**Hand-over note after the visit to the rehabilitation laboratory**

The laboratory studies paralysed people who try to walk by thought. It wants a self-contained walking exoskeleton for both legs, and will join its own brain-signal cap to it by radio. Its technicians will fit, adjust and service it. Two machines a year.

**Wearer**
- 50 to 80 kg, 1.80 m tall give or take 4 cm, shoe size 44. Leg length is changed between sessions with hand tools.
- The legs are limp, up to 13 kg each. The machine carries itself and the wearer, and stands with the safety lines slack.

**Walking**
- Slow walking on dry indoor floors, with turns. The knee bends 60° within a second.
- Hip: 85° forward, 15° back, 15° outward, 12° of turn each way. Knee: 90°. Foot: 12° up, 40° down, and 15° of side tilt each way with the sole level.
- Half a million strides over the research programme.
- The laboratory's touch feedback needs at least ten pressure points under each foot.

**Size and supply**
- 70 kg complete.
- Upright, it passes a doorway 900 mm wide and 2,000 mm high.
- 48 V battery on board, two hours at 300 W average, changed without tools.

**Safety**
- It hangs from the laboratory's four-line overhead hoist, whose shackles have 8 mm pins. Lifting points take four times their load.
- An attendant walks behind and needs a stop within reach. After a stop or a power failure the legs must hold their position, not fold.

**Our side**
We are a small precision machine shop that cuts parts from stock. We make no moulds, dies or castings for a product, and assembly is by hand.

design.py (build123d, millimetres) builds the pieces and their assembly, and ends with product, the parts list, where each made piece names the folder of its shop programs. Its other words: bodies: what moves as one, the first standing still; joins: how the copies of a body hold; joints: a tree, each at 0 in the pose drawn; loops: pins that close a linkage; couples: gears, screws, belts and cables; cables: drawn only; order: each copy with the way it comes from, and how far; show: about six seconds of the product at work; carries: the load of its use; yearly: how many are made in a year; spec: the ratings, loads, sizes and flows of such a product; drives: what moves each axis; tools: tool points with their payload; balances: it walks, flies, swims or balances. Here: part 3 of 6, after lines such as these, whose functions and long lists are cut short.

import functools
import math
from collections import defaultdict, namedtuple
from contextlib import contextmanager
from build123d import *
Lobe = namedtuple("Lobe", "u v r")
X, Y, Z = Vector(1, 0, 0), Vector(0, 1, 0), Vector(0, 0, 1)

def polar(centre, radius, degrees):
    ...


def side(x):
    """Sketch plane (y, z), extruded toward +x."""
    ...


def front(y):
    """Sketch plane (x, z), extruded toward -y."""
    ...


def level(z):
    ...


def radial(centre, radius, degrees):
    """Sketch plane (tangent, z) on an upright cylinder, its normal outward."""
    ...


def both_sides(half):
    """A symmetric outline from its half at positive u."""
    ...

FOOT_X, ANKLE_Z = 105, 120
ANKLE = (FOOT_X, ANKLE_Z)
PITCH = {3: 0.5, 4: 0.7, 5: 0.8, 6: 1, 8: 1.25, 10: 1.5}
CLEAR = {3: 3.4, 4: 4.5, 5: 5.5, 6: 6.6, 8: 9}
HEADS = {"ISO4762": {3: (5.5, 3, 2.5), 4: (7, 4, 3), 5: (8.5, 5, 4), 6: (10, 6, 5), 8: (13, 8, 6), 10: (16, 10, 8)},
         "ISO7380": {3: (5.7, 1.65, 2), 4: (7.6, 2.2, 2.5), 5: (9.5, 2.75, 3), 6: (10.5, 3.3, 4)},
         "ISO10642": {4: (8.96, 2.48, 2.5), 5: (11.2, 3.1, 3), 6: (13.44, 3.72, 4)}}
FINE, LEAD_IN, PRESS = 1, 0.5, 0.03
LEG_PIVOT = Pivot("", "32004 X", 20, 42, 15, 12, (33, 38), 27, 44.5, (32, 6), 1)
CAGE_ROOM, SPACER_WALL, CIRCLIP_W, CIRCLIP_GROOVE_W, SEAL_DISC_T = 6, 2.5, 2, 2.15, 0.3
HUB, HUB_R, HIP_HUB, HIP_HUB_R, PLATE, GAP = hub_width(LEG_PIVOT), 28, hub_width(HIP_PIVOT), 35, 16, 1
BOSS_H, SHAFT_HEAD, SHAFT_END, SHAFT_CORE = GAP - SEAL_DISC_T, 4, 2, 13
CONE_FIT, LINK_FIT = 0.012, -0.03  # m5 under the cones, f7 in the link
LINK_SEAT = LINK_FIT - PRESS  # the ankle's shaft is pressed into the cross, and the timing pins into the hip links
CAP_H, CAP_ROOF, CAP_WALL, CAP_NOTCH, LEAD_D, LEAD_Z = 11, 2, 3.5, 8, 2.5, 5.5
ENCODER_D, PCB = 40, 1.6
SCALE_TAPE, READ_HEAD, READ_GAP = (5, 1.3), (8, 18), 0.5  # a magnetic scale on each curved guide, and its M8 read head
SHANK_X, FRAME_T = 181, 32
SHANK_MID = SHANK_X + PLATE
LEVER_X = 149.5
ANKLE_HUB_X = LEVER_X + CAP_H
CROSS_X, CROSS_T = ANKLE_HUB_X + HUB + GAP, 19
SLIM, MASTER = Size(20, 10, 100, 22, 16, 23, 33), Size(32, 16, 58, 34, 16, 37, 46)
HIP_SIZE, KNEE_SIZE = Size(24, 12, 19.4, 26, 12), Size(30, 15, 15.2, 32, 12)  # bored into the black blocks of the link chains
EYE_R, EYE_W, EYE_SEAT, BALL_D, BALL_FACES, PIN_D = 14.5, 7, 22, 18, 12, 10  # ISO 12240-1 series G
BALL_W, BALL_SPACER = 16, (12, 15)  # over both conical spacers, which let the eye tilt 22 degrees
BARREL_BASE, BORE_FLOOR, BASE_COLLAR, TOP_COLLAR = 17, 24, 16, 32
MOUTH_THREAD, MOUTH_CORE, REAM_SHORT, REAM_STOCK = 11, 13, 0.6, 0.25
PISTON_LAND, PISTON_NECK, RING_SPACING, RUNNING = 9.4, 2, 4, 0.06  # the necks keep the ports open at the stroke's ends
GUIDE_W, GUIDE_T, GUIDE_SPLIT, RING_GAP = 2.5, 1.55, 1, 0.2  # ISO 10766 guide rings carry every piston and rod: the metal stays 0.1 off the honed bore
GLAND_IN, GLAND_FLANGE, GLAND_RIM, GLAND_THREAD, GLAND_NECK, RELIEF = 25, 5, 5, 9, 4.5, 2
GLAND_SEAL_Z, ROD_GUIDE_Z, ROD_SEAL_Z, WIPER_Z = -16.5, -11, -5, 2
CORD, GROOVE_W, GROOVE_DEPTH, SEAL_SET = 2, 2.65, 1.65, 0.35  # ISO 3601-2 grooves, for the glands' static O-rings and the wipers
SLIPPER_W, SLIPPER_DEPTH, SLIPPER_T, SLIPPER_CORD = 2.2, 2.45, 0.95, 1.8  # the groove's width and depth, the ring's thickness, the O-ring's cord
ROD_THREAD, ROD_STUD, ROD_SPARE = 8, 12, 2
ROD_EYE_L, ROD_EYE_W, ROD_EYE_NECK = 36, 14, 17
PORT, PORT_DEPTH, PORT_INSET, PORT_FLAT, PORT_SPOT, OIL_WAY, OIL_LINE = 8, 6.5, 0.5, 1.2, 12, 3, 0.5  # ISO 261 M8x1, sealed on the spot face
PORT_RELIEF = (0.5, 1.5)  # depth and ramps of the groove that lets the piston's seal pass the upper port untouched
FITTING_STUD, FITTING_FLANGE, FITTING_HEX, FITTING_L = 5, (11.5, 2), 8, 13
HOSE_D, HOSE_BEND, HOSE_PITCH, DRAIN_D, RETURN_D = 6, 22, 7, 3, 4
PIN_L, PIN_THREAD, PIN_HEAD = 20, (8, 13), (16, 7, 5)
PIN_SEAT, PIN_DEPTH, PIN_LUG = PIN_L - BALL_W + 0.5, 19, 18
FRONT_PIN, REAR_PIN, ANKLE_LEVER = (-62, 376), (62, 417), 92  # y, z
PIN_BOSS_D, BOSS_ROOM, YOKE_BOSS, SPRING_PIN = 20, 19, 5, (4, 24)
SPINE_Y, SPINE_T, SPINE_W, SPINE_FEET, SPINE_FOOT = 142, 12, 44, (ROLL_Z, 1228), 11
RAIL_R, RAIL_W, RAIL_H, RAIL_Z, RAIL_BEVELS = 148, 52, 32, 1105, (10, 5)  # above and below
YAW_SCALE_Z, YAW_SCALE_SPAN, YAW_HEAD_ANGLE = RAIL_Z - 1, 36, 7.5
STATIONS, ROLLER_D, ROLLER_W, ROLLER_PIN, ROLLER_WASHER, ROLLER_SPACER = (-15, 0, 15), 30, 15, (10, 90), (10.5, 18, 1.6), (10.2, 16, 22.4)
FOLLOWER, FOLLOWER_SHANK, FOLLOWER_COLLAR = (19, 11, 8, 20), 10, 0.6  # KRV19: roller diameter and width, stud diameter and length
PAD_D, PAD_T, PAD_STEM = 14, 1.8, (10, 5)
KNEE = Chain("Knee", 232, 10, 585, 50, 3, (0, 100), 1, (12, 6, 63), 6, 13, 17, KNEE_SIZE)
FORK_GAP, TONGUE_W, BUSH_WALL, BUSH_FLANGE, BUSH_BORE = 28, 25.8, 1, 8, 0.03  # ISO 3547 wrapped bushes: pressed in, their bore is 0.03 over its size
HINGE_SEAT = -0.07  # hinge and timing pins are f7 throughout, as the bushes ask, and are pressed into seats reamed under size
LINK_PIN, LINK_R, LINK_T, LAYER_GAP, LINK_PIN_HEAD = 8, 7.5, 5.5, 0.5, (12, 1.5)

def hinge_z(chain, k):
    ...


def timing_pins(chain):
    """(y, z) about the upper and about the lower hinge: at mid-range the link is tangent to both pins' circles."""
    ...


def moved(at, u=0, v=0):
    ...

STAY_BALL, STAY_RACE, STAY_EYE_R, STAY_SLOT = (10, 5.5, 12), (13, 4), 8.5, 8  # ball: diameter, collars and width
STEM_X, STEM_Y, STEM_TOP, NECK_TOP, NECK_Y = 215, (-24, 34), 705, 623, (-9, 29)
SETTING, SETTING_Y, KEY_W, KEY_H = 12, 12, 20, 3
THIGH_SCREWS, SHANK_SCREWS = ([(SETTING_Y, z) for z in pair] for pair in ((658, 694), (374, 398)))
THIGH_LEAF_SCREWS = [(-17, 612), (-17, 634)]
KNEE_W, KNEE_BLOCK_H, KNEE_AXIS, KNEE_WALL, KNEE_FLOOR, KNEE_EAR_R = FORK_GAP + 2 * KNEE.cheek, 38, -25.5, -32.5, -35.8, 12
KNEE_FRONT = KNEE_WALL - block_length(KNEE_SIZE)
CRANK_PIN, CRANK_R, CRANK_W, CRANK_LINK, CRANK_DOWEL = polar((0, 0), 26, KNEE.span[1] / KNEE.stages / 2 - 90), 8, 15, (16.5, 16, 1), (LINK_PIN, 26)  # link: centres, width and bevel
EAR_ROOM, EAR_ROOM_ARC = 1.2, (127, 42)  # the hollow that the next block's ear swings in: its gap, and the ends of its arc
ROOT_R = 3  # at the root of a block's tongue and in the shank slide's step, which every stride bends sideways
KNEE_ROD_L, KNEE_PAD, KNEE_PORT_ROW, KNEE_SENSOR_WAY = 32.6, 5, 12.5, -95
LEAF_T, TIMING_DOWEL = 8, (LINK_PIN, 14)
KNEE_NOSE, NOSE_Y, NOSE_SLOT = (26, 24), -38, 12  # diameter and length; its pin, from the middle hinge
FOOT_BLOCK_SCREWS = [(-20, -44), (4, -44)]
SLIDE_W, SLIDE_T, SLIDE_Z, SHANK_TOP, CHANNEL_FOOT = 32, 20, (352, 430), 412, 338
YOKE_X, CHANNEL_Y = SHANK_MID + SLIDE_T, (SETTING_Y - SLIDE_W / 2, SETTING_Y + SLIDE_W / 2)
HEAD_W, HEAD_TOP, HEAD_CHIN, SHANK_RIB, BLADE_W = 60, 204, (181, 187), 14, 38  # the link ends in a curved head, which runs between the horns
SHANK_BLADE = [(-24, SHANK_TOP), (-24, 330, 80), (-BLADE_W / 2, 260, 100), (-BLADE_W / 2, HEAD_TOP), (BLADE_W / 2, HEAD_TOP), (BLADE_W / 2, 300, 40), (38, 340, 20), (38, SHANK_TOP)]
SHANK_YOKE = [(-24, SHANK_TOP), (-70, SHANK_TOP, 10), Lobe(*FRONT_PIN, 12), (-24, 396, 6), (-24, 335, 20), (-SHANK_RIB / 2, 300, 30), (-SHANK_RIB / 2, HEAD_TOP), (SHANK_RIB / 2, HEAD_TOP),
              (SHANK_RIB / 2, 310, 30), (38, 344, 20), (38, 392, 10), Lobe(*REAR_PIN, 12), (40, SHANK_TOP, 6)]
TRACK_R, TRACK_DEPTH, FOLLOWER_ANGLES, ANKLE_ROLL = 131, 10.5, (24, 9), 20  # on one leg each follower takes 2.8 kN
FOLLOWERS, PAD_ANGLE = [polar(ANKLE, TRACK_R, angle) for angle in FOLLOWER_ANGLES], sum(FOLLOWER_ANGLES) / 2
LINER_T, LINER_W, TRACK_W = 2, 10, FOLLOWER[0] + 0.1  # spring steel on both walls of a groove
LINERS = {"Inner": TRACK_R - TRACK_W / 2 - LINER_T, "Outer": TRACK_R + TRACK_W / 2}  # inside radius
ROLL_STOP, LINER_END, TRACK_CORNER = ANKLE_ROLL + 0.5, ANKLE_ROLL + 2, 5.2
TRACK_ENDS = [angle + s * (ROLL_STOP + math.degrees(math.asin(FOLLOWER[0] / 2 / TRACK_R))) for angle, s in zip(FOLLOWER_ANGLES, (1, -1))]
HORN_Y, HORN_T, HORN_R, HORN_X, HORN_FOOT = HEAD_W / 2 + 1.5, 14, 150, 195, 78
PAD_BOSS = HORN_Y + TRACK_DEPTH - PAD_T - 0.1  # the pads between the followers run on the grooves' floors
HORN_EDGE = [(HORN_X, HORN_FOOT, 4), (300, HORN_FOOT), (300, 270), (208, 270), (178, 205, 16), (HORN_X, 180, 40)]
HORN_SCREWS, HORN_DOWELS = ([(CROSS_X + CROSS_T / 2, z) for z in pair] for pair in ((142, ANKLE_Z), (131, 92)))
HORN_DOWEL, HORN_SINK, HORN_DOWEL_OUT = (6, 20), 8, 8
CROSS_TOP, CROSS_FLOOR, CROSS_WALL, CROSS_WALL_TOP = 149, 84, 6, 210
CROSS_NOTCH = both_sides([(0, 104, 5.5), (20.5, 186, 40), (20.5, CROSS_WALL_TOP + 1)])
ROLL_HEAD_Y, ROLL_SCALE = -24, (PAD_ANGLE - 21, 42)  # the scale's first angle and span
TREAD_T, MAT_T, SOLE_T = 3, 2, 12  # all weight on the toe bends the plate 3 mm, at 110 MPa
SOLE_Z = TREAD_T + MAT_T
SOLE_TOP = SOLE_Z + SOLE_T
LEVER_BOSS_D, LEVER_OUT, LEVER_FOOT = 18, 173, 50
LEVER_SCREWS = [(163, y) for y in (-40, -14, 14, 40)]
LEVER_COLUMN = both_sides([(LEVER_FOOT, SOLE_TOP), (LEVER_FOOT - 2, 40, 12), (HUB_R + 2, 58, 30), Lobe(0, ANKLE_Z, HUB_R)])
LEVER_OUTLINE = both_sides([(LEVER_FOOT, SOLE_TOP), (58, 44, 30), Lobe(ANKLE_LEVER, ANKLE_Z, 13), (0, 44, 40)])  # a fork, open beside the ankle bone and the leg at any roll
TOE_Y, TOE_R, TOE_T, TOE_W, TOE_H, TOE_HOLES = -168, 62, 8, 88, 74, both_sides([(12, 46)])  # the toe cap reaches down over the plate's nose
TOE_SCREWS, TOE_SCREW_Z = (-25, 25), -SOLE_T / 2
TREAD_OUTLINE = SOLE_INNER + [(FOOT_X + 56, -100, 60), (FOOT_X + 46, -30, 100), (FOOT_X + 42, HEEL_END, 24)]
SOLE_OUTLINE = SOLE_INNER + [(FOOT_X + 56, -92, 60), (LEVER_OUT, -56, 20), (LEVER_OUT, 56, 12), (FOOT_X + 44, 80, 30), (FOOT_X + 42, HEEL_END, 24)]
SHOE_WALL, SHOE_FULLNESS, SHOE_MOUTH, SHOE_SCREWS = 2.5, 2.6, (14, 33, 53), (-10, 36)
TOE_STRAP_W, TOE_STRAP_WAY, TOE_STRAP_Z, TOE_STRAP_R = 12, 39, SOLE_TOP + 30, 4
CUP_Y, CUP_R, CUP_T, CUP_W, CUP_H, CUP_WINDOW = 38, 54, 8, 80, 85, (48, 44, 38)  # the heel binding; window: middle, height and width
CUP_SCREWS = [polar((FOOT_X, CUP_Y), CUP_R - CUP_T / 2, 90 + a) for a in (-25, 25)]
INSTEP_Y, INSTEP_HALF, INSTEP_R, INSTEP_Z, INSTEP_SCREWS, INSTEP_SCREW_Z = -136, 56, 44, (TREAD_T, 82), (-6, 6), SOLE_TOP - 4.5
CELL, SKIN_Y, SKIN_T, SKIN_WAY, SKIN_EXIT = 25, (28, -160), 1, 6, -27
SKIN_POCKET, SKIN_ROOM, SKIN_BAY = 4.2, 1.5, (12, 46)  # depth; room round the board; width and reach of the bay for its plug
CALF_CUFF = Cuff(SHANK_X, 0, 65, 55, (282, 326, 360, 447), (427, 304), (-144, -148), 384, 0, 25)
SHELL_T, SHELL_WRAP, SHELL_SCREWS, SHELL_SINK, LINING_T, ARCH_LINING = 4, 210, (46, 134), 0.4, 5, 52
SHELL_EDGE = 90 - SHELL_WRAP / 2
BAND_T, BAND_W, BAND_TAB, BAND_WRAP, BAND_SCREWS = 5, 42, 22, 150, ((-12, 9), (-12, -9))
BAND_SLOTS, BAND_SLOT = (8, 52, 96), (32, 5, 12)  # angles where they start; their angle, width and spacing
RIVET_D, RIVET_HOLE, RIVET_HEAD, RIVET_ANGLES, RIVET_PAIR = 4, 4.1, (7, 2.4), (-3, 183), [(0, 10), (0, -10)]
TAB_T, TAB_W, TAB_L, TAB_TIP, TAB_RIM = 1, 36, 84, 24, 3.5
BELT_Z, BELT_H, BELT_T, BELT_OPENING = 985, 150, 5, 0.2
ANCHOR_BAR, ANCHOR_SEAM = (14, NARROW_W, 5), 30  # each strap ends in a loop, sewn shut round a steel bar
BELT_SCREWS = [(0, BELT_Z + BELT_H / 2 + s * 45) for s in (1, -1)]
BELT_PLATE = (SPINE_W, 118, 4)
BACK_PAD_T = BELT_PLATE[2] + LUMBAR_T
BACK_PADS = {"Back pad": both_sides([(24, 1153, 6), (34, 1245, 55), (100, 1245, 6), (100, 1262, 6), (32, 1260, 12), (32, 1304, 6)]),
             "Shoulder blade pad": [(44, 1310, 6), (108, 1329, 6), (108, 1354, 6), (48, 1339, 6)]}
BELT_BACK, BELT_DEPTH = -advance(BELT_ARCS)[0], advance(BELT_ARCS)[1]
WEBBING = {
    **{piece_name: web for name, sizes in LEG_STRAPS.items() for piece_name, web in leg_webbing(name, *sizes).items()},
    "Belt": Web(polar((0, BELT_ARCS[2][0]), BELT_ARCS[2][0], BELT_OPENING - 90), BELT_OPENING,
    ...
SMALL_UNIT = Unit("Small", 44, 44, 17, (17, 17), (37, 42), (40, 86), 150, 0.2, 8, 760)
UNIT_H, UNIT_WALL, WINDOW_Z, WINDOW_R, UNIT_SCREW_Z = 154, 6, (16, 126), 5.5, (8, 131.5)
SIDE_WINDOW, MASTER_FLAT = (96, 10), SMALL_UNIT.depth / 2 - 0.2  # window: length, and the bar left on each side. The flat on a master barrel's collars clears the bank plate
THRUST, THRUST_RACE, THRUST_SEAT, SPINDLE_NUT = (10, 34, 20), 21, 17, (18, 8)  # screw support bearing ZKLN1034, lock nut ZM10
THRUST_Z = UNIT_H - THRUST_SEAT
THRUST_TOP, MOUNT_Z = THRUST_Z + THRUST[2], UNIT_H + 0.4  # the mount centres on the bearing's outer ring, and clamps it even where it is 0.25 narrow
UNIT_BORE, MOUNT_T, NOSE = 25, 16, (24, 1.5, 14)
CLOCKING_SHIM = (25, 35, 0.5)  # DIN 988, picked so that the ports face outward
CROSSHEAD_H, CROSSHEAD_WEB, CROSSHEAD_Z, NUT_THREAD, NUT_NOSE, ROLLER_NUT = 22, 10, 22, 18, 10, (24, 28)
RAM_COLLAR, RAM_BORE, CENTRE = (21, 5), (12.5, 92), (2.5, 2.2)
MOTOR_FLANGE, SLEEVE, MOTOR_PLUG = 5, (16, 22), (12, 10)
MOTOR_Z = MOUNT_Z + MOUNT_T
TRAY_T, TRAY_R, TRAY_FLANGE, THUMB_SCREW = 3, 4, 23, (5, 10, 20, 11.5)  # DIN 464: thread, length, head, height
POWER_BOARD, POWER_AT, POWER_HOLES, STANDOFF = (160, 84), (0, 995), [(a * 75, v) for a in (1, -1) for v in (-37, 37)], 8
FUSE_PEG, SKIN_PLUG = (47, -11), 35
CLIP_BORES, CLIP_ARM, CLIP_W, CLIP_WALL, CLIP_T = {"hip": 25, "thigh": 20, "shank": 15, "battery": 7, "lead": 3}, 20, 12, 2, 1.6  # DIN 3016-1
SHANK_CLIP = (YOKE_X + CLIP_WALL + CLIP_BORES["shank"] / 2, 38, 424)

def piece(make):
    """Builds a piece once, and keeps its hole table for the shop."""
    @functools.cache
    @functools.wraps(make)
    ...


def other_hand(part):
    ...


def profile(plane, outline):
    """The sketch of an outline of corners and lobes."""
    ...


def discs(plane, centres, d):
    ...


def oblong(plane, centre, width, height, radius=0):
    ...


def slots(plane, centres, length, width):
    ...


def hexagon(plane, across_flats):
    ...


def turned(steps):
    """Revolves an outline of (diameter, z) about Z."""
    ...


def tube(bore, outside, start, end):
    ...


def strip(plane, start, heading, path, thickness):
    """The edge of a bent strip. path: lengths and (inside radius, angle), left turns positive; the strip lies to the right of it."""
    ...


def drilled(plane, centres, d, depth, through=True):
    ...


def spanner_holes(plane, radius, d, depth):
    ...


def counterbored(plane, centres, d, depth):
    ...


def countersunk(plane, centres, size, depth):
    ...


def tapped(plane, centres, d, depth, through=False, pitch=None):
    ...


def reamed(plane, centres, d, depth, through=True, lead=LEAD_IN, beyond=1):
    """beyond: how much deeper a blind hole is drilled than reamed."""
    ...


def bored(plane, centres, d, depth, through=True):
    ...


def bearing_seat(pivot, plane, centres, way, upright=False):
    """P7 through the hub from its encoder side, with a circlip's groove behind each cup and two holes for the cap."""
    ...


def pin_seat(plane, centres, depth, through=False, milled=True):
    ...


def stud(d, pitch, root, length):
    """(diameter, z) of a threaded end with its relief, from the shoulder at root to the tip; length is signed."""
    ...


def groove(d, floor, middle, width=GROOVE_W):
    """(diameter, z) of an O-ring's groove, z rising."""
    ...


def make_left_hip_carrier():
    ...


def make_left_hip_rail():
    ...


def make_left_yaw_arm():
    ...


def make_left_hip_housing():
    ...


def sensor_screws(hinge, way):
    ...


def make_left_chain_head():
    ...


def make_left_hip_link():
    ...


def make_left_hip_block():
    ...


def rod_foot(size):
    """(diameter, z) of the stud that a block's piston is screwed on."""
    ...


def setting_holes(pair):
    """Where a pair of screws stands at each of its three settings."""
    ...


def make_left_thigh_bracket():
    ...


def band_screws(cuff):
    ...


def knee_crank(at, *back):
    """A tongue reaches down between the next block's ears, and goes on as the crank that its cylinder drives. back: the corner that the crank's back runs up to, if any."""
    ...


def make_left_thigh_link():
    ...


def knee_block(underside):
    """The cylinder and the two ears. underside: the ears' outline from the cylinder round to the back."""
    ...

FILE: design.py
@piece
def make_left_knee_block():
    """Its cheeks reach down before and behind the next block's ears, and so carry the tongue past the thin floor of the slot."""
    bottom, back, hinge, reach = KNEE_AXIS - KNEE_BLOCK_H / 2, CRANK_PIN[0] + CRANK_R, (0, -KNEE.pitch), KNEE_EAR_R + EAR_ROOM
    before, behind = ((reach - (bottom + KNEE.pitch) * math.sin(a)) / math.cos(a) for a in map(math.radians, EAR_ROOM_ARC))
    underside = [(KNEE_FRONT, bottom), (before, bottom, 8), Lobe(*hinge, reach), (behind, bottom, 8), (2 * back, bottom)]
    with BuildPart() as room:
        extrude(profile(side(TONGUE_W / 2), [*underside, (2 * back, -2 * KNEE.pitch), (KNEE_FRONT, -2 * KNEE.pitch)]), 2 * KNEE.cheek)
        fillet(room.edges().group_by(Axis.X)[0], ROOT_R)
        mirror(about=Plane.YZ)
    with BuildPart() as block:
        knee_block([(-24, bottom, 8), Lobe(*hinge, KNEE.eye), (back, -KNEE.pitch), (back, CRANK_PIN[1])])
        add(room.part, mode=Mode.SUBTRACT)
        knee_crank(Vector(0, *hinge), (back, 0))
        tapped(side(KNEE_W / 2), sensor_screws((0, 0), KNEE_SENSOR_WAY), 3, -KNEE.cheek, through=True)
    return block.part


@piece
def make_left_shank_block():
    """The lowest of the three, screwed to the shank's slide."""
    foot = FOOT_BLOCK_SCREWS[0][1] - CRANK_R
    with BuildPart() as block:
        knee_block([(KNEE_WALL + 1, KNEE_AXIS - KNEE_BLOCK_H / 2, 6), (-24, foot, 4), (CRANK_PIN[0] + CRANK_R, foot, 6)])
        tapped(side(-KNEE_W / 2), FOOT_BLOCK_SCREWS, 8, 17)
    return block.part


@piece
def make_knee_rod():
    """Its end is a ball round the pin, and so clears the crank."""
    d = KNEE_SIZE.rod
    with BuildPart() as rod:
        turned([*rod_foot(KNEE_SIZE), (d, KNEE_ROD_L), (0, KNEE_ROD_L)])
        with Locations((0, 0, KNEE_ROD_L)):
            Sphere(d / 2, arc_size1=0, align=None)
        reamed(side(-d / 2), [(0, KNEE_ROD_L)], LINK_PIN - PRESS, d, lead=0)
    return rod.part


@piece
def make_crank_link():
    """Both eyes are bushed. The bevels clear the round corners of the block's slot, either way up."""
    centres, width, bevel = CRANK_LINK
    with BuildPart() as link:
        extrude(profile(Plane.XY, [Lobe(0, 0, width / 2), Lobe(centres, 0, width / 2)]), LINK_T)
        chamfer(link.edges().filter_by(Plane.XY), bevel)
        reamed(level(LINK_T), [(0, 0), (centres, 0)], LINK_PIN + 2 * BUSH_WALL, -LINK_T)
    return link.part


def knee_leaf(outline, tight=(), bushed=(), timing=()):
    """A leaf is pressed on the pin that its own segment holds, and bushed on the other."""
    extrude(profile(side(0), outline), LEAF_T / 2, both=True)
    for centres, d in ((tight, KNEE.pin[0] + HINGE_SEAT), (bushed, KNEE.pin[0] + 2 * BUSH_WALL), (timing, LINK_PIN - PRESS)):
        if centres:
            reamed(side(LEAF_T / 2), centres, d, -LEAF_T)


@piece
def make_thigh_leaf():
    pin, holes = timing_pins(KNEE)[0], [(y - KNEE.y, z - KNEE.top) for y, z in THIGH_LEAF_SCREWS]
    near, far = (y - KNEE.y for y in STEM_Y)
    with BuildPart() as leaf:
        knee_leaf([Lobe(0, 0, KNEE_EAR_R), Lobe(*pin, LINK_R), (far, 28, 20), (near, 76, 4), (near, 16, 20)], tight=[(0, 0)], timing=[pin])
        tapped(side(LEAF_T / 2), holes, 5, -LEAF_T, through=True)
    return leaf.part


@piece
def make_upper_knee_leaf():
    hinge, pin = (0, -KNEE.pitch), moved(timing_pins(KNEE)[0], v=-KNEE.pitch)
    with BuildPart() as leaf:
        knee_leaf([Lobe(0, 0, KNEE_EAR_R), Lobe(*hinge, KNEE_EAR_R), Lobe(*pin, LINK_R), (KNEE_EAR_R, -KNEE.pitch / 2, 30)], [hinge], [(0, 0)], [pin])
    return leaf.part


@piece
def make_lower_knee_leaf():
    """Its arm carries the nose."""
    hinge, pin, tip = (0, -KNEE.pitch), timing_pins(KNEE)[1], NOSE_Y - NOSE_SLOT / 2
    with BuildPart() as leaf:
        knee_leaf([Lobe(0, 0, KNEE_EAR_R), Lobe(*pin, LINK_R), (tip, LINK_R), (tip, -LINK_R), (-KNEE_EAR_R - 4, -22, 20), Lobe(*hinge, KNEE_EAR_R)], [hinge], [(0, 0)], [pin])
        drilled(side(LEAF_T / 2), [(NOSE_Y, 0)], SPRING_PIN[0], -LEAF_T)
    return leaf.part


@piece
def make_knee_nose():
    """A dome that keeps the wearer's clothes out of the leaves. z = 0 on its pin."""
    (d, length), back = KNEE_NOSE, -NOSE_SLOT / 2
    with BuildPart() as nose:
        tube(0, d, back, back + length)
        fillet(nose.edges().filter_by(GeomType.CIRCLE).sort_by(Axis.Z)[-1], length - NOSE_SLOT - 1)
        extrude(oblong(level(back), (0, 0), LEAF_T + 0.1, 2 * d), NOSE_SLOT, mode=Mode.SUBTRACT)
        drilled(side(-d / 2), [(0, 0)], SPRING_PIN[0], d)
    return nose.part


# ======== Shank, ankle and foot

@piece
def make_left_shank_slide():
    hinge, face, (low, high), (near, far) = (KNEE.y, hinge_z(KNEE, 2)), KNEE.x - KNEE_W / 2, SLIDE_Z, CHANNEL_Y
    pin, holes, shoulder = moved(timing_pins(KNEE)[1], *hinge), [moved(screw, *hinge) for screw in FOOT_BLOCK_SCREWS], hinge[1] - KNEE_EAR_R - 2
    outline = [(near, low, 6), (far, low, 6), (far, shoulder - 10, 20), Lobe(*hinge, KNEE_EAR_R), Lobe(*pin, LINK_R), (near - 16, high + 15, 10), (near - 16, high - 1, 1), (near, high - 1, 5.5)]
    with BuildPart() as slide:
        extrude(profile(side(SHANK_MID), outline), SLIDE_T)
        extrude(oblong(front(0), (face + 50, high + 50), 100, 100, ROOT_R), 50, both=True, mode=Mode.SUBTRACT)
        for x, way in ((face - LAYER_GAP, 1), (face - LAYER_GAP - LEAF_T, -1)):
            extrude(oblong(side(x), (0, shoulder + 50), 100, 100), way * SLIDE_T, mode=Mode.SUBTRACT)
        reamed(side(face - LAYER_GAP), [hinge], KNEE.pin[0] + 2 * BUSH_WALL, -LEAF_T)
        reamed(side(face - LAYER_GAP), [pin], LINK_PIN - PRESS, -LEAF_T)
        drilled(side(YOKE_X), setting_holes(SHANK_SCREWS), CLEAR[8], -SLIDE_T)
        drilled(side(face), holes, CLEAR[8], SHANK_MID - face)
        tapped(side(YOKE_X), [(SHANK_CLIP[1] - CLIP_ARM, SHANK_CLIP[2])], 5, -9)
    return slide.part


@piece
def make_left_shank_link():
    outer, (inside, outside), tip = side(YOKE_X), (TRACK_R + s * FOLLOWER[0] / 2 for s in (-1, 1)), FOLLOWER_ANGLES[1]
    pad, aim = polar(ANKLE, TRACK_R, PAD_ANGLE), X.rotate(Axis.Y, -PAD_ANGLE)
    with BuildPart() as link:
        extrude(profile(side(SHANK_X), SHANK_BLADE), PLATE)
        extrude(profile(side(SHANK_MID), SHANK_YOKE), SLIDE_T)
        extrude(oblong(outer, (SETTING_Y, SHANK_TOP), SLIDE_W + 0.1, 2 * (SHANK_TOP - CHANNEL_FOOT), 5.5), -SLIDE_T, mode=Mode.SUBTRACT)
        with BuildSketch(front(0)) as head:
            with Locations(ANKLE):
                Circle(outside)
                Circle(inside, mode=Mode.SUBTRACT)
            add(profile(Plane.XY, [HEAD_CHIN, polar(HEAD_CHIN, 30, ANKLE_ROLL), (SHANK_X, HEAD_TOP + 20)]))
            add(profile(Plane.XY, [polar(ANKLE, 100, tip), polar(ANKLE, 2 * HORN_R, tip), (SHANK_X, 2 * HEAD_TOP), HEAD_CHIN]), mode=Mode.INTERSECT)
            fillet(head.vertices().sort_by_distance(polar(HEAD_CHIN, 20, ANKLE_ROLL))[0], 9.5)
            add(discs(Plane.XY, FOLLOWERS[1:], FOLLOWER[0]))
        extrude(amount=HEAD_W / 2, both=True)
        for x, width in ((YOKE_X, SHANK_RIB), (SHANK_MID, BLADE_W)):
            angle = math.degrees(math.acos((x - FOOT_X) / outside))
            corner = polar(ANKLE, outside, angle)
            extrude(profile(front(0), [moved(corner, v=10), (*corner, 12), polar(ANKLE, outside - 0.3, angle - 5), moved(corner, -5)]), width / 2, both=True)
        extrude(discs(front(0), [pad], PAD_D), PAD_BOSS, both=True)
        extrude(discs(side(SHANK_MID), [FRONT_PIN, REAR_PIN], LEVER_BOSS_D), -YOKE_BOSS)
        pin_seat(side(SHANK_MID - YOKE_BOSS), [FRONT_PIN, REAR_PIN], SLIDE_T + YOKE_BOSS, through=True)
        drilled(outer, band_screws(CALF_CUFF), CLEAR[5], SHANK_X - YOKE_X)
        counterbored(outer, band_screws(CALF_CUFF), 10, SHANK_X + CALF_CUFF.grip - YOKE_X)
        tapped(side(SHANK_MID), SHANK_SCREWS, 8, -PLATE, through=True)
        tapped(Plane(Vector(FOOT_X, ROLL_HEAD_Y, ANKLE_Z) + aim * outside, z_dir=aim), [(0, 0)], READ_HEAD[0], -FOLLOWER[0] - 0.2, through=True, pitch=FINE)
        for s in (1, -1):
            tapped(front(s * HEAD_W / 2), FOLLOWERS, FOLLOWER[2], s * (FOLLOWER[3] + 2))
            reamed(front(s * HEAD_W / 2), FOLLOWERS, FOLLOWER[2], s * (FOLLOWER_SHANK + 0.5), through=False)
            reamed(front(s * PAD_BOSS), [pad], PAD_STEM[0] - PRESS, s * (PAD_STEM[1] + 1), through=False, beyond=0)
    return link.part

@piece
def make_ankle_cross():
    """A trough between the horns: the web that holds the shaft, and the notched outer wall that carries the roll scale."""
    web, wall = CROSS_X + CROSS_T, HORN_R - CROSS_WALL
    with BuildPart() as cross:
        with BuildSketch(front(0)) as section:
            with Locations(ANKLE):
                Circle(HORN_R)
                Circle(wall, mode=Mode.SUBTRACT)
            with Locations((CROSS_X, HORN_FOOT)):
                Rectangle(HORN_R, CROSS_WALL_TOP - HORN_FOOT, align=Align.MIN, mode=Mode.INTERSECT)
                Rectangle(FOOT_X + wall - 2 - CROSS_X, CROSS_FLOOR - HORN_FOOT, align=Align.MIN)
                Rectangle(CROSS_T, CROSS_TOP - HORN_FOOT, align=Align.MIN)
            fillet(section.vertices().filter_by_position(Axis.Y, CROSS_FLOOR - 0.1, CROSS_FLOOR + 0.1), 8.2)
        extrude(amount=HORN_Y, both=True)
        extrude(profile(side(web), CROSS_NOTCH), HORN_R, mode=Mode.SUBTRACT)
        extrude(discs(side(CROSS_X), [(0, ANKLE_Z)], LEG_PIVOT.shoulder), -BOSS_H)
        bored(side(CROSS_X - BOSS_H), [(0, ANKLE_Z)], LEG_PIVOT.shaft + LINK_SEAT, BOSS_H + CROSS_T)
        for s in (1, -1):
            tapped(front(s * HORN_Y), HORN_SCREWS, 6, s * 12)
            reamed(front(s * HORN_Y), HORN_DOWELS, HORN_DOWEL[0] - PRESS, s * (HORN_DOWEL[1] - HORN_DOWEL_OUT), through=False, beyond=0)
    return cross.part


def liner_path(which):
    start, end = FOLLOWER_ANGLES[1] - LINER_END, FOLLOWER_ANGLES[0] + LINER_END
    return polar((0, 0), LINERS[which], start), start + 90, [(LINERS[which], end - start)]


@piece
def make_track_liner(which):
    with BuildPart() as liner:
        extrude(strip(Plane.XY, *liner_path(which), LINER_T), LINER_W / 2, both=True)
    return liner.part


@piece
def make_heel_horn(way=1):
    """The cheek behind the left ankle and before the right one; way = -1 is its mirror image."""
    face = front(way * HORN_Y)
    with BuildPart() as horn:
        with BuildSketch(face) as cheek:
            with Locations(ANKLE):
                Circle(HORN_R)
            add(profile(Plane.XY, HORN_EDGE), mode=Mode.INTERSECT)
            fillet([cheek.vertices().sort_by(Axis.Y)[-1], cheek.vertices().group_by(Axis.Y)[0].sort_by(Axis.X)[-1]], 3)
        extrude(amount=-way * HORN_T)
        with BuildSketch(face) as track:
            with Locations(ANKLE):
                Circle(LINERS["Outer"] + LINER_T)
                Circle(LINERS["Inner"], mode=Mode.SUBTRACT)
            add(profile(Plane.XY, [ANKLE, *[polar(ANKLE, 2 * HORN_R, angle) for angle in TRACK_ENDS]]), mode=Mode.INTERSECT)
            fillet(track.vertices(), TRACK_CORNER)
        extrude(amount=-way * TRACK_DEPTH, mode=Mode.SUBTRACT)
        drilled(face, HORN_SCREWS, CLEAR[6], -way * HORN_T)
        reamed(face, HORN_DOWELS, HORN_DOWEL[0] + PRESS, -way * (HORN_DOWEL_OUT + 1), through=False)
        counterbored(front(way * (HORN_Y + HORN_T)), HORN_SCREWS, 11, way * HORN_SINK)
    return horn.part


def make_mirrored_heel_horn():
    return make_heel_horn(-1)


@piece
def make_ankle_lever():
    pins = [(s * ANKLE_LEVER, ANKLE_Z) for s in (1, -1)]
    with BuildPart() as lever:
        extrude(profile(side(LEVER_X), LEVER_OUTLINE), CAP_H)
        extrude(profile(side(ANKLE_HUB_X), LEVER_COLUMN), LEVER_OUT - ANKLE_HUB_X)
        extrude(discs(side(ANKLE_HUB_X), [(0, ANKLE_Z)], 2 * HUB_R), HUB)
        extrude(discs(side(ANKLE_HUB_X), pins, LEVER_BOSS_D), SHANK_X - YOKE_BOSS - ANKLE_HUB_X)
        bearing_seat(LEG_PIVOT, side(ANKLE_HUB_X), [(0, ANKLE_Z)], 1, upright=True)
        pin_seat(side(SHANK_X - YOKE_BOSS), pins, -PIN_DEPTH)
        tapped(level(SOLE_TOP), LEVER_SCREWS, 6, 15)
    return lever.part


@piece
def make_left_sole_plate():
    under = level(SOLE_Z)
    with BuildPart() as plate:
        extrude(profile(under, SOLE_OUTLINE), SOLE_T)
        extrude(skin_rooms(Plane((FOOT_X, 0, SOLE_Z))), SKIN_POCKET, mode=Mode.SUBTRACT)
        with BuildSketch(under):
            with Locations((FOOT_X, sum(SKIN_Y) / 2)):
                Rectangle(SKIN_WAY, SKIN_Y[0] - SKIN_Y[1])
            with Locations((FOOT_X, SKIN_EXIT)):
                Rectangle(LEVER_OUT, SKIN_WAY, align=(Align.MIN, Align.CENTER))
        extrude(amount=SKIN_POCKET, mode=Mode.SUBTRACT)
        countersunk(under, LEVER_SCREWS, 6, SOLE_T)
        countersunk(under, CUP_SCREWS, 4, SOLE_T)
        for angle in TOE_SCREWS:
            tapped(radial((FOOT_X, TOE_Y), TOE_R - TOE_T, angle - 90), [(0, SOLE_TOP + TOE_SCREW_Z)], 4, -9)
        tapped(level(SOLE_TOP), [(FOOT_X, y) for y in SHOE_SCREWS], 5, SKIN_POCKET - SOLE_T, through=True)
        for s in (1, -1):
            tapped(side(FOOT_X + s * INSTEP_HALF), [(INSTEP_Y + v, INSTEP_SCREW_Z) for v in INSTEP_SCREWS], 4, -s * 9)
    return plate.part


@piece
def make_tread():
    with BuildPart() as tread:
        extrude(profile(Plane((-FOOT_X, 0, 0)), TREAD_OUTLINE), TREAD_T)
    return tread.part


def cell_centres():
    return [(0, 0)] + [polar((0, 0), CELL, 30 + 60 * k) for k in range(6)]


def skin_outline(grow=0.0):
    """The corners of seven hexagonal cells, joined at their edges."""
    corner = CELL / math.sqrt(3)
    return [polar(polar(c, corner, 30 + 60 * k + a), grow / math.cos(math.radians(30)), 30 + 60 * k + out)
            for k, c in enumerate(cell_centres()[1:]) for a, out in ((-30, -30), (30, 30), (90, 30))]


def skin_rooms(plane):
    """The sketch of the room that both boards and their plugs take."""
    with BuildSketch(plane) as sketch:
        for y, s in zip(SKIN_Y, (-1, 1)):
            add(profile(Plane((0, y, 0)), [(u, v, 3.5) for u, v in skin_outline(SKIN_ROOM)]))
            add(slots(Plane.XY, [(0, y + s * SKIN_BAY[1] / 2)], *SKIN_BAY[::-1]))
    return sketch.sketch


@piece
def make_skin_board():
    with BuildPart() as board:
        extrude(profile(Plane.XY, [(u, v, 1.5) for u, v in skin_outline()]), SKIN_T)
    return board.part


@piece
def make_skin_mat():
    with BuildPart() as mat:
        extrude(profile(Plane((-FOOT_X, 0, 0)), TREAD_OUTLINE), MAT_T)
        extrude(skin_rooms(Plane.XY), MAT_T, mode=Mode.SUBTRACT)
    return mat.part


@piece
def make_toe_cap():
    with BuildPart() as cap:
        tube(2 * (TOE_R - TOE_T), 2 * TOE_R, -SOLE_T, TOE_H + 1)
        extrude(profile(front(0), both_sides([(TOE_W / 2, -SOLE_T), (TOE_W / 2, TOE_H, TOE_W / 2 - 2)])), TOE_R + 1, mode=Mode.INTERSECT)
        for angle in TOE_SCREWS:
            countersunk(radial((0, 0), TOE_R, angle - 90), [(0, TOE_SCREW_Z)], 4, -TOE_T - 0.2)
        for angle, z in TOE_HOLES:
            drilled(radial((0, 0), TOE_R, angle - 90), [(0, z)], 4, -TOE_T - 0.2)
        for s in (1, -1):
            tapped(radial((0, 0), TOE_R, s * TOE_STRAP_WAY - 90), [(0, TOE_STRAP_Z - SOLE_TOP)], 4, -TOE_T - 0.2, through=True)
    return cap.part


@piece
def make_heel_binding():
    with BuildPart() as cup:
        tube(2 * (CUP_R - CUP_T), 2 * CUP_R, 0, CUP_H + 1)
        extrude(profile(front(0), both_sides([(CUP_W / 2, 0), (CUP_W / 2, CUP_H, CUP_W / 2 - 2)])), -CUP_R - 1, mode=Mode.INTERSECT)
        split(bisect_by=front(CUP_R / 2), keep=Keep.BOTTOM)
        extrude(slots(front(0), [(0, CUP_WINDOW[0])], *CUP_WINDOW[1:]), -CUP_R - 1, mode=Mode.SUBTRACT)
        tapped(Plane.XY, [(x - FOOT_X, y - CUP_Y) for x, y in CUP_SCREWS], 4, 10)
    return cup.part


# ======== Cuffs, belt and harness

@piece
def make_cuff_shell(cuff):
    low, knee, hip, top = cuff.heights
    outside = [(cuff.lower_r, low), (cuff.lower_r, knee), (cuff.upper_r, hip), (cuff.upper_r, top)]
    with BuildPart() as shell:
        start = Plane.XZ.rotated((0, 0, SHELL_EDGE))
        revolve(profile(start, outside + [(r - SHELL_T, z) for r, z in outside[::-1]]), Axis.Z, SHELL_WRAP)
        if cuff.arch:
            extrude(discs(front(0), [(0, low)], 2 * cuff.arch), -cuff.upper_r, mode=Mode.SUBTRACT)
        for angle in SHELL_SCREWS:
            inside = radial((0, 0), cuff.upper_r - SHELL_T + SHELL_SINK, angle)
            countersunk(inside, [(0, cuff.band_z)], 4, SHELL_T)
            counterbored(inside, [(0, cuff.band_z)], HEADS["ISO10642"][4][0], -SHELL_T)
        for r, z in zip((cuff.upper_r, cuff.lower_r), cuff.straps):
            for angle in RIVET_ANGLES:
                inside, pair = radial((0, 0), r - SHELL_T + 0.05, angle), [(u, z + v) for u, v in RIVET_PAIR]
                drilled(inside, pair, RIVET_HOLE, SHELL_T)
                counterbored(inside, pair, RIVET_HEAD[0] + 1, -SHELL_T)
    return shell.part


def band_path(cuff):
    return (cuff.upper_r, -BAND_TAB), 90, [BAND_TAB, (cuff.upper_r, BAND_WRAP)]


@piece
def make_cuff_band(cuff):
    sweep, width, offset = BAND_SLOT
    with BuildPart() as band:
        extrude(strip(Plane.XY, *band_path(cuff), BAND_T), BAND_W / 2, both=True)
        for angle in BAND_SLOTS:
            for s in (1, 0, -1):
                revolve(oblong(Plane.XZ.rotated((0, 0, angle)), (cuff.upper_r, s * offset), 4 * BAND_T, width), Axis.Z, sweep, mode=Mode.SUBTRACT)
        tapped(side(cuff.upper_r + BAND_T), BAND_SCREWS, 5, -BAND_T, through=True)
        for angle in SHELL_SCREWS:
            tapped(radial((0, 0), cuff.upper_r + BAND_T, angle), [(0, 0)], 4, -BAND_T - 0.2, through=True)
    return band.part


@piece
def make_webbing(name):
    """A band of cloth or foam as it lies on the wearer, its width along z."""
    web = WEBBING[name]
    with BuildPart() as band:
        extrude(strip(Plane.XY, web.start, web.heading, web.path, web.thickness), web.width / 2, both=True)
        for plane, centres, d in web.holes:
            extrude(discs(plane, centres, d), web.thickness, both=True, mode=Mode.SUBTRACT)
    return band.part


@piece
def make_anchor_bar():
    length, width, thick = ANCHOR_BAR
    with BuildPart() as bar:
        extrude(oblong(Plane.XY, (0, 0), length, width, 2), thick)
        tapped(Plane.XY, [(0, 0)], 5, thick, through=True)
    return bar.part


@piece
def make_belt_plate():
    width, height, thick = BELT_PLATE
    with BuildPart() as plate:
        extrude(oblong(front(SPINE_Y - BELT_T), (0, BELT_Z + BELT_H / 2), width, height, 10), thick)
        countersunk(front(SPINE_Y - BELT_T - thick), BELT_SCREWS, 5, -thick)
    return plate.part


@piece
def make_belt_lining():
    """Lies flush round the belt plate, under the lumbar pad."""
    width, height, thick = BELT_PLATE
    with BuildPart() as lining:
        add(make_webbing("Belt lining"))
        extrude(oblong(front(BELT_DEPTH), (0, 0), width + 1, height + 1, 10), thick, mode=Mode.SUBTRACT)
    return lining.part


@piece
def make_back_pad(name):
    with BuildPart() as pad:
        extrude(profile(front(0), BACK_PADS[name]), BACK_PAD_T / 2, both=True)
    return pad.part


@piece
def make_strap_tab(radius):
    """The stiff end of a hook-and-loop strap: a frame with a round tip to pull by. The tip begins on +x."""
    degrees = lambda length: math.degrees(length / radius)
    with BuildPart() as tab:
        revolve(oblong(Plane.XZ, (radius + TAB_T / 2, 0), TAB_T, TAB_W + 2), Axis.Z, 60)
        with BuildSketch(radial((0, 0), 0, degrees(TAB_TIP))):
            Ellipse(radius * math.sin(TAB_TIP / radius), TAB_W / 2, align=(Align.MAX, Align.CENTER))
        extrude(amount=2 * radius, mode=Mode.INTERSECT)
        revolve(oblong(Plane.XZ.rotated((0, 0, -degrees(TAB_L))), (radius + TAB_T / 2, 0), TAB_T, TAB_W), Axis.Z, degrees(TAB_L))
        window = oblong(Plane.XZ.rotated((0, 0, degrees(TAB_RIM - TAB_L))), (radius, 0), 4 * TAB_T, TAB_W - 2 * TAB_RIM)
        revolve(window, Axis.Z, degrees(TAB_L - 2 * TAB_RIM), mode=Mode.SUBTRACT)
    return tab.part


# ======== Cylinders: z along the rod, the base eye's pin along x, the hose ports toward +y, the relief ports toward +x

def mouth_z(size):
    return BORE_FLOOR + size.stroke + size.piston + GLAND_IN


def port_heights(size):
    return BORE_FLOOR + PORT_INSET, mouth_z(size) - GLAND_IN + PORT_INSET


def rod_length(size, extra=0):
    return size.stroke + GLAND_IN + GLAND_FLANGE + ROD_SPARE + extra


def barrel_outside(size):
    top, waist = mouth_z(size), size.collar - size.tube
    return [(size.collar - 1, top), (size.collar, top - LEAD_IN), (size.collar, top - TOP_COLLAR), (size.tube, top - TOP_COLLAR - waist),
            (size.tube, BARREL_BASE + BASE_COLLAR + waist), (size.collar, BARREL_BASE + BASE_COLLAR), (size.collar, BARREL_BASE)]


def port_relief(size):
    """(diameter, z) of the groove that the upper port opens into, z falling."""
    (depth, ramp), middle = PORT_RELIEF, port_heights(size)[1]
    return [(size.bore, middle + PORT / 2 + ramp), (size.bore + 2 * depth, middle + PORT / 2 + 0.1), (size.bore + 2 * depth, middle - PORT / 2 - 0.1), (size.bore, middle - PORT / 2 - ramp)]


@piece
def make_barrel(size):
    top, rough, flat = mouth_z(size), size.bore - REAM_STOCK, size.collar / 2 - PORT_FLAT
    inside = [(0, BORE_FLOOR - REAM_SHORT), (rough, BORE_FLOOR - REAM_SHORT), (rough, BORE_FLOOR), (size.bore, BORE_FLOOR), *port_relief(size)[::-1], (size.bore, top - MOUTH_CORE - 1.5),
              (size.thread - FINE, top - MOUTH_CORE), (size.thread - FINE, top - MOUTH_THREAD), (size.thread, top - MOUTH_THREAD), (size.thread, top)]
    ports = [(0, z) for z in port_heights(size)]
    base = [*stud(ROD_THREAD, PITCH[ROD_THREAD], BARREL_BASE, -ROD_STUD), (0, BARREL_BASE - ROD_STUD)] if size == SLIM else [(0, BARREL_BASE)]
    with BuildPart() as barrel:
        turned(barrel_outside(size) + base + inside)
        if size == MASTER:
            split(bisect_by=front(-MASTER_FLAT), keep=Keep.BOTTOM)
        elif size != SLIM:
            extrude(profile(side(0), [Lobe(0, 0, EYE_R), *both_sides([(size.collar / 2 - LEAD_IN, BARREL_BASE)])]), EYE_W / 2, both=True)
            bored(side(EYE_W / 2), [(0, 0)], EYE_SEAT - PRESS, -EYE_W)
        for angle in (90, 0) if size == MASTER else (90,):
            counterbored(radial((0, 0), size.collar / 2, angle), ports, PORT_SPOT, -PORT_FLAT)
            tapped(radial((0, 0), flat, angle), ports, PORT, -PORT_DEPTH - 2.5 * FINE, pitch=FINE)
    return barrel.part


@piece
def make_gland(size):
    spigot, bore, core, flange = size.bore - RUNNING, size.rod + RING_GAP, size.thread - 1.4 * FINE, size.bore + 2 * GLAND_RIM
    top, neck, shoulder = GLAND_FLANGE + (NOSE[2] if size == MASTER else 0), size.bore - 2 * PISTON_NECK, GLAND_NECK - GLAND_IN
    outside = [(neck, -GLAND_IN), (neck, shoulder), (spigot - 1, shoulder), (spigot, shoulder + LEAD_IN), *groove(spigot, size.bore - 2 * GROOVE_DEPTH, GLAND_SEAL_Z), (spigot, -GLAND_THREAD - 1),
               (size.thread, -GLAND_THREAD), (size.thread, -RELIEF), (core, -RELIEF), (core, 0), (flange, 0), (flange, GLAND_FLANGE - LEAD_IN), (flange - 1, GLAND_FLANGE)]
    nose = stud(NOSE[0], NOSE[1], GLAND_FLANGE, NOSE[2]) if size == MASTER else []
    grooves = groove(bore, size.rod + 2 * SLIPPER_DEPTH, ROD_SEAL_Z, SLIPPER_W) + groove(bore, size.rod + 2 * GROOVE_DEPTH, WIPER_Z) * (size != MASTER)
    inside = [(bore + 1, -GLAND_IN), (bore, LEAD_IN - GLAND_IN), *groove(bore, size.rod + 2 * GUIDE_T, ROD_GUIDE_Z, GUIDE_W), *grooves, (bore, top)]
    with BuildPart() as gland:
        turned(outside + nose + inside[::-1])
        spanner_holes(level(GLAND_FLANGE), flange / 2 - 4, 3, -2.5)
    return gland.part


def ring_heights(size):
    """The guide ring's and the seal's, on a piston."""
    return [(size.piston + s * RING_SPACING) / 2 for s in (-1, 1)]


@piece
def make_piston(size):
    d, neck, length, (guide, seal) = size.bore - RING_GAP, size.bore - 2 * PISTON_NECK, (size.piston - PISTON_LAND) / 2, ring_heights(size)
    end = [(0, 0), (neck, 0), (neck, length), (d - 0.6, length), (d, length + 0.3)]
    with BuildPart() as piston:
        turned(end + groove(d, size.bore - 2 * GUIDE_T, guide, GUIDE_W) + groove(d, size.bore - 2 * SLIPPER_DEPTH, seal, SLIPPER_W) + [(w, size.piston - z) for w, z in end[::-1]])
        tapped(level(size.piston), [(0, 0)], ROD_THREAD, -size.piston, through=True)
        spanner_holes(Plane.XY, size.bore / 4 + 1, 2, 2.5)
    return piston.part


@piece
def make_rod(size, extra=0):
    length, pitch = rod_length(size, extra), PITCH[ROD_THREAD]
    with BuildPart() as rod:
        turned([(0, -ROD_STUD), *stud(ROD_THREAD, pitch, 0, -ROD_STUD)[::-1], (size.rod - 0.6, 0), (size.rod, 1), (size.rod, length - 1), (size.rod - 0.6, length),
                *stud(ROD_THREAD, pitch, length, ROD_STUD), (0, length + ROD_STUD)])
    return rod.part


@piece
def make_rod_eye():
    half = ROD_EYE_W / 2
    with BuildPart() as eye:
        extrude(profile(side(0), both_sides([(half, -ROD_EYE_L), (half, -ROD_EYE_NECK - 2, 6), Lobe(0, 0, EYE_R)])), half, both=True)
        for s in (1, -1):
            extrude(oblong(side(s * EYE_W / 2), (0, 0), 2 * ROD_EYE_NECK, 2 * ROD_EYE_NECK), s * half, mode=Mode.SUBTRACT)
        bored(side(EYE_W / 2), [(0, 0)], EYE_SEAT - PRESS, -EYE_W)
        tapped(level(-ROD_EYE_L), [(0, 0)], ROD_THREAD, ROD_STUD + 2)
    return eye.part


# ======== Drive unit: z up from the frame's foot

MASTER_Z = -CLOCKING_SHIM[2] - GLAND_FLANGE - mouth_z(MASTER)
RAM_L = CROSSHEAD_Z - (MASTER_Z + BORE_FLOOR + MASTER.piston)


def unit_screws(unit):
    return list(zip((unit.screw, -unit.screw), UNIT_SCREW_Z))


def motor_screws(unit):
    return [(a * unit.corner[0], b * unit.corner[1]) for a in (1, -1) for b in (1, -1)]


def motor_top(unit):
    return MOTOR_Z + MOTOR_FLANGE + unit.gearhead[1] + unit.motor[1]


@piece
def make_unit_frame(unit):
    (low, high), back = WINDOW_Z, front(unit.depth / 2)
    with BuildPart() as frame:
        extrude(oblong(back, (0, UNIT_H / 2), unit.width, UNIT_H), unit.depth)
        extrude(oblong(back, (0, (low + high) / 2), unit.width - 2 * UNIT_WALL, high - low, WINDOW_R), unit.depth, mode=Mode.SUBTRACT)
        extrude(slots(side(0), [(0, (low + high) / 2)], SIDE_WINDOW[0], unit.depth - 2 * SIDE_WINDOW[1]), unit.width, both=True, mode=Mode.SUBTRACT)
        drilled(back, unit_screws(unit), CLEAR[5], unit.depth)
        counterbored(back, [(-x, z) for x, z in unit_screws(unit)], 6, 3)  # room for the screw tips of the unit across the bank plate
        drilled(level(THRUST_Z), [(0, 0)], UNIT_BORE, high - WINDOW_R - THRUST_Z)
        bored(level(UNIT_H), [(0, 0)], THRUST[1], -THRUST_SEAT, through=False)
        tapped(level(UNIT_H), motor_screws(unit), 4, -12.5)
        tapped(Plane.XY, [(0, 0)], NOSE[0], low + 0.5, through=True, pitch=NOSE[1])
    return frame.part


@piece
def make_motor_mount(unit):
    recess = THRUST_TOP - MOUNT_Z
    with BuildPart() as mount:
        extrude(oblong(Plane.XY, (0, 0), unit.width, unit.depth, 4), MOUNT_T)
        for s in (1, -1) * (unit != SMALL_UNIT):
            extrude(oblong(Plane.XY, (s * unit.width / 2, 0), unit.width - THRUST[1] - 8, 2 * unit.corner[1] - 12, WINDOW_R), MOUNT_T, mode=Mode.SUBTRACT)
        bored(Plane.XY, [(0, 0)], THRUST[1] + PRESS, recess, through=False)
        reamed(level(recess), [(0, 0)], UNIT_BORE, MOUNT_T - recess)
        drilled(Plane.XY, motor_screws(unit), CLEAR[4], MOUNT_T)
    return mount.part


@piece
def make_crosshead(unit):
    with BuildPart() as head:
        extrude(oblong(Plane.XY, (0, 0), unit.width - 2 * UNIT_WALL - 0.15, unit.depth - 2, 3), CROSSHEAD_WEB)
        extrude(discs(Plane.XY, [(0, 0)], ROLLER_NUT[0] + 3), CROSSHEAD_H)
        tapped(level(CROSSHEAD_H), [(0, 0)], NUT_THREAD, -CROSSHEAD_H, through=True, pitch=FINE)
    return head.part


@piece
def make_ram():
    """Hollow, so that the roller screw runs into it."""
    collar, top = RAM_L - RAM_COLLAR[1], RAM_L + NUT_NOSE
    with BuildPart() as ram:
        turned([(0, CENTRE[1] - ROD_STUD), (CENTRE[0], -ROD_STUD), *stud(ROD_THREAD, PITCH[ROD_THREAD], 0, -ROD_STUD)[::-1], (MASTER.rod - 0.6, 0), (MASTER.rod, 1),
                (MASTER.rod, collar - RELIEF), (MASTER.rod - 0.3, collar - RELIEF), (MASTER.rod - 0.3, collar),
                (RAM_COLLAR[0], collar), (RAM_COLLAR[0], RAM_L), *stud(NUT_THREAD, FINE, RAM_L, NUT_NOSE), (0, top)])
        drilled(level(top), [(0, 0)], RAM_BORE[0], -RAM_BORE[1], through=False)
        drilled(side(-RAM_COLLAR[0] / 2), [(0, RAM_L - RAM_COLLAR[1] / 2)], 3, RAM_COLLAR[0])  # for a pin spanner
    return ram.part


@piece
def make_power_board():
    with BuildPart() as board:
        extrude(oblong(Plane.XY, (0, 0), *POWER_BOARD), PCB)
        drilled(Plane.XY, POWER_HOLES, 3.2, PCB)
        drilled(Plane.XY, [FUSE_PEG], 2.4, PCB)
    return board.part


# ======== The right leg's own pieces

@piece
def make_right_hip_carrier():
    return other_hand(make_left_hip_carrier())


@piece
def make_right_hip_rail():
    return other_hand(make_left_hip_rail())


@piece
def make_right_yaw_arm():
    return other_hand(make_left_yaw_arm())


@piece
def make_right_hip_housing():
    return other_hand(make_left_hip_housing())


@piece
def make_right_chain_head():
    return other_hand(make_left_chain_head())


@piece
def make_right_hip_link():
    return other_hand(make_left_hip_link())


@piece
def make_right_hip_block():
    return other_hand(make_left_hip_block())


@piece
def make_right_thigh_bracket():
    return other_hand(make_left_thigh_bracket())


@piece
def make_right_thigh_link():
    return other_hand(make_left_thigh_link())


@piece
def make_right_knee_block():
    return other_hand(make_left_knee_block())


@piece
def make_right_shank_block():
    return other_hand(make_left_shank_block())


@piece
def make_right_shank_slide():
    return other_hand(make_left_shank_slide())


@piece
def make_right_shank_link():
    return other_hand(make_left_shank_link())

@piece
def make_right_sole_plate():
    return other_hand(make_left_sole_plate())


# ======== Bought parts

@piece
def make_screw(standard, d, length):
    head, height, key = HEADS[standard][d]
    tip = [(0, -length), (0.77 * d, -length), (d, 0.12 * d - length)]
    crown = {"ISO4762": [(d, 0), (head, 0), (head, 0.9 * height), (0.9 * head, height), (0, height)],
             "ISO7380": [(d, 0), (head, 0), (head, 0.15 * height), (0.85 * head, 0.55 * height), (0.5 * head, height), (0, height)],
             "ISO10642": [(d, -height), (head, 0), (0, 0)]}[standard]
    with BuildPart() as screw:
        turned(tip + crown)
        extrude(hexagon(level(crown[-1][1]), key), -0.55 * height, mode=Mode.SUBTRACT)
    return screw.part


@piece
def make_ring(bore, outside, width):
    with BuildPart() as ring:
        tube(bore, outside, 0, width)
    return ring.part


@piece
def make_shoulder_screw():
    (d, length), (head, height, key), shoulder = PIN_THREAD, PIN_HEAD, PIN_D + LINK_FIT
    with BuildPart() as screw:
        turned([(0, height), (head - 1, height), (head, height - 0.5), (head, 0), (shoulder, 0), (shoulder, -PIN_L), *stud(d, PITCH[d], -PIN_L, -length), (0, -PIN_L - length)])
        extrude(hexagon(level(height), key), -4, mode=Mode.SUBTRACT)
    return screw.part


@piece
def make_thumb_screw():
    d, length, head, height = THUMB_SCREW
    with BuildPart() as screw:
        turned([(0, -length), (d, -length), (d, 0), (head / 2, 0), (head / 2, height - 4), (head, height - 4), (head, height), (0, height)])
    return screw.part


@piece
def make_rivet(grip):
    d, height = RIVET_HEAD
    head = [(RIVET_D, 0), (d, 0), (0.85 * d, 0.5 * height), (0.5 * d, 0.9 * height), (0, height)]
    with BuildPart() as rivet:
        turned([(w, -grip - z) for w, z in head[::-1]] + head)
    return rivet.part


@piece
def make_bearing_cone(pivot):
    """z = 0 at the cone's back face."""
    (small, large), nose = pivot.races, pivot.shaft + 2 * SPACER_WALL
    with BuildPart() as cone:
        turned([(pivot.shaft + 1.2, 0), (pivot.shoulder + 3, 0), (large, pivot.cone - pivot.cup), (small, pivot.cone - 1), (nose, pivot.cone - 1), (nose, pivot.cone), (pivot.shaft, pivot.cone), (pivot.shaft, 0.6)])
    return cone.part


@piece
def make_bearing_cup(pivot):
    (small, large), face = (d + RUNNING for d in pivot.races), pivot.cone - pivot.cup
    with BuildPart() as cup:
        turned([(large, face), (pivot.seat, face), (pivot.seat, pivot.cone), (small, pivot.cone), (small, pivot.cone - 1)])
    return cup.part


@piece
def make_grease_ring(pivot):
    """Clamped behind the cone; its rim runs on the cup's face."""
    bore, rim, edge = pivot.shaft + 0.1, pivot.seat - 2.6, pivot.cone - pivot.cup - 0.03
    with BuildPart() as ring:
        turned([(bore, -SEAL_DISC_T), (rim, -SEAL_DISC_T), (rim, edge), (rim - 2 * SEAL_DISC_T, edge), (rim - 2 * SEAL_DISC_T, 0), (bore, 0)])
    return ring.part


def make_circlip(pivot):
    """A two-turn spiral ring, which has no lugs to reach the cage."""
    return make_ring(pivot.seat - 4, pivot.groove, CIRCLIP_W)


@piece
def make_lead_grommet():
    with BuildPart() as grommet:
        extrude(oblong(side(0), (0, CAP_NOTCH / 2), CAP_NOTCH, CAP_NOTCH), CAP_WALL)
        drilled(side(0), [(0, LEAD_Z)], LEAD_D, CAP_WALL)
    return grommet.part


@piece
def make_rail_roller():
    bore, cheek = ROLLER_PIN[0] + 0.03, 23
    with BuildPart() as roller:
        tube(bore, cheek, 0, ROLLER_W)
        tube(cheek, ROLLER_D, 0.5, ROLLER_W - 0.5)
        chamfer(roller.edges().filter_by(GeomType.CIRCLE).group_by(SortBy.RADIUS)[-1], 0.6)
    return roller.part


@piece
def make_scale_tape(radius, start, span):
    width, thick = SCALE_TAPE
    with BuildPart() as tape:
        extrude(strip(Plane.XY, polar((0, 0), radius, start), start + 90, [(radius, span)], thick), width / 2, both=True)
    return tape.part


def make_yaw_scale():
    return make_scale_tape(RAIL_R + RAIL_W / 2, -YAW_SCALE_SPAN / 2, YAW_SCALE_SPAN)


def make_roll_scale():
    return make_scale_tape(HORN_R - CROSS_WALL - SCALE_TAPE[1], *ROLL_SCALE)


@piece
def make_read_head():
    """z = 0 on the face that reads; two flats at the cable's end."""
    d, length = READ_HEAD
    with BuildPart() as head:
        turned([(0, 0), (d - 2, 0), (d, 1), (d, length), (0, length)])
        for s in (1, -1):
            extrude(oblong(level(length), (s * d / 2, 0), 3, d), -4, mode=Mode.SUBTRACT)
    return head.part


@piece
def make_slotted_nut(thread_d, d, height):
    with BuildPart() as nut:
        tube(thread_d, d, 0, height)
        with BuildSketch():
            with PolarLocations(d / 2, 4):
                Rectangle(4, 4)
        extrude(amount=height, mode=Mode.SUBTRACT)
    return nut.part


@piece
def make_o_ring(bore, cord=CORD):
    with BuildPart() as ring:
        Torus((bore + cord) / 2, cord / 2)
    return ring.part


@piece
def make_slipper(bore):
    """A seal's sliding ring, as it lies on its rod or in its barrel. Its lip is left out"""
    with BuildPart() as ring:
        tube(bore, bore + 2 * SLIPPER_T, 0.1 - SLIPPER_W / 2, SLIPPER_W / 2 - 0.1)
    return ring.part


def make_bore_seal(bore):
    return make_slipper(bore - 2 * SLIPPER_T)


def make_bore_energiser(bore):
    return make_o_ring(bore - SLIPPER_DEPTH - SLIPPER_T - SLIPPER_CORD, SLIPPER_CORD)


def make_rod_energiser(rod):
    return make_o_ring(rod + SLIPPER_DEPTH + SLIPPER_T - SLIPPER_CORD, SLIPPER_CORD)


@piece
def make_guide_ring(bore, outside):
    with BuildPart() as ring:
        tube(bore, outside, 0.05 - GUIDE_W / 2, GUIDE_W / 2 - 0.05)
        extrude(oblong(Plane.XY, (outside / 2, 0), outside, GUIDE_SPLIT), GUIDE_W, both=True, mode=Mode.SUBTRACT)
    return ring.part


def make_piston_guide(bore):
    return make_guide_ring(bore - 2 * GUIDE_T, bore - RUNNING)


def make_rod_guide(rod):
    return make_guide_ring(rod + RUNNING, rod + 2 * GUIDE_T)


@piece
def make_bush(pin, length, flanged=False):
    """z = 0 at the end that goes in first."""
    with BuildPart() as bush:
        tube(pin + BUSH_BORE, pin + 2 * BUSH_WALL, 0, length)
        if flanged:
            tube(pin + BUSH_BORE, pin + BUSH_FLANGE, length, length + BUSH_WALL)
    return bush.part


@piece
def make_stay_ball():
    d, collar, width = STAY_BALL
    with BuildPart() as ball:
        Sphere(d / 2)
        Cylinder(collar / 2, width)
        Cylinder(SPRING_PIN[0] / 2, width, mode=Mode.SUBTRACT)
    return ball.part


@piece
def make_stay_race():
    with BuildPart() as race:
        Cylinder(STAY_RACE[0] / 2, STAY_RACE[1])
        Sphere((STAY_BALL[0] + RUNNING) / 2, mode=Mode.SUBTRACT)
    return race.part


@piece
def make_wiper(rod):
    half, floor = GROOVE_W / 2 - 0.1, rod + 2 * GROOVE_DEPTH
    with BuildPart() as ring:
        turned([(rod + 1.2, -half), (floor, -half), (floor, half), (rod - SEAL_SET, half)])
    return ring.part


@piece
def make_ball():
    with BuildPart() as ball:
        Sphere(BALL_D / 2)
        Cylinder(BALL_D, BALL_FACES, mode=Mode.INTERSECT)
        for s in (1, -1):
            turned([(0, s * BALL_FACES / 2), (BALL_SPACER[0], s * BALL_FACES / 2), (BALL_SPACER[1], s * (BALL_W / 2 - 0.3)), (BALL_SPACER[1], s * BALL_W / 2), (0, s * BALL_W / 2)])
        extrude(discs(Plane.XY, [(0, 0)], PIN_D + 0.04), BALL_D, both=True, mode=Mode.SUBTRACT)
    return ball.part


@piece
def make_eye_race():
    with BuildPart() as race:
        extrude(discs(Plane.XY, [(0, 0)], EYE_SEAT), EYE_W / 2, both=True)
        Sphere((BALL_D + RUNNING) / 2, mode=Mode.SUBTRACT)
    return race.part


def port_stud(d, length):
    """(diameter, z) of a body on the stud and flange that every port takes; the flange holds a face seal."""
    flange, height = FITTING_FLANGE
    return [(0, -FITTING_STUD), (PORT, -FITTING_STUD), (PORT, 0), (flange, 0), (flange, height), (d, height), (d, length), (0, length)]


@piece
def make_fitting():
    """The sleeve is crimped on the hose beforehand; stud and hexagon swivel on it. Drawn as one piece"""
    with BuildPart() as fitting:
        turned(port_stud(HOSE_D, FITTING_L))
        extrude(hexagon(Plane.XY, FITTING_HEX), 5.5)
        tube(0, HOSE_D + 1.5, 6, FITTING_L)
        drilled(level(FITTING_L), [(0, 0)], OIL_WAY, -FITTING_L - FITTING_STUD)
    return fitting.part
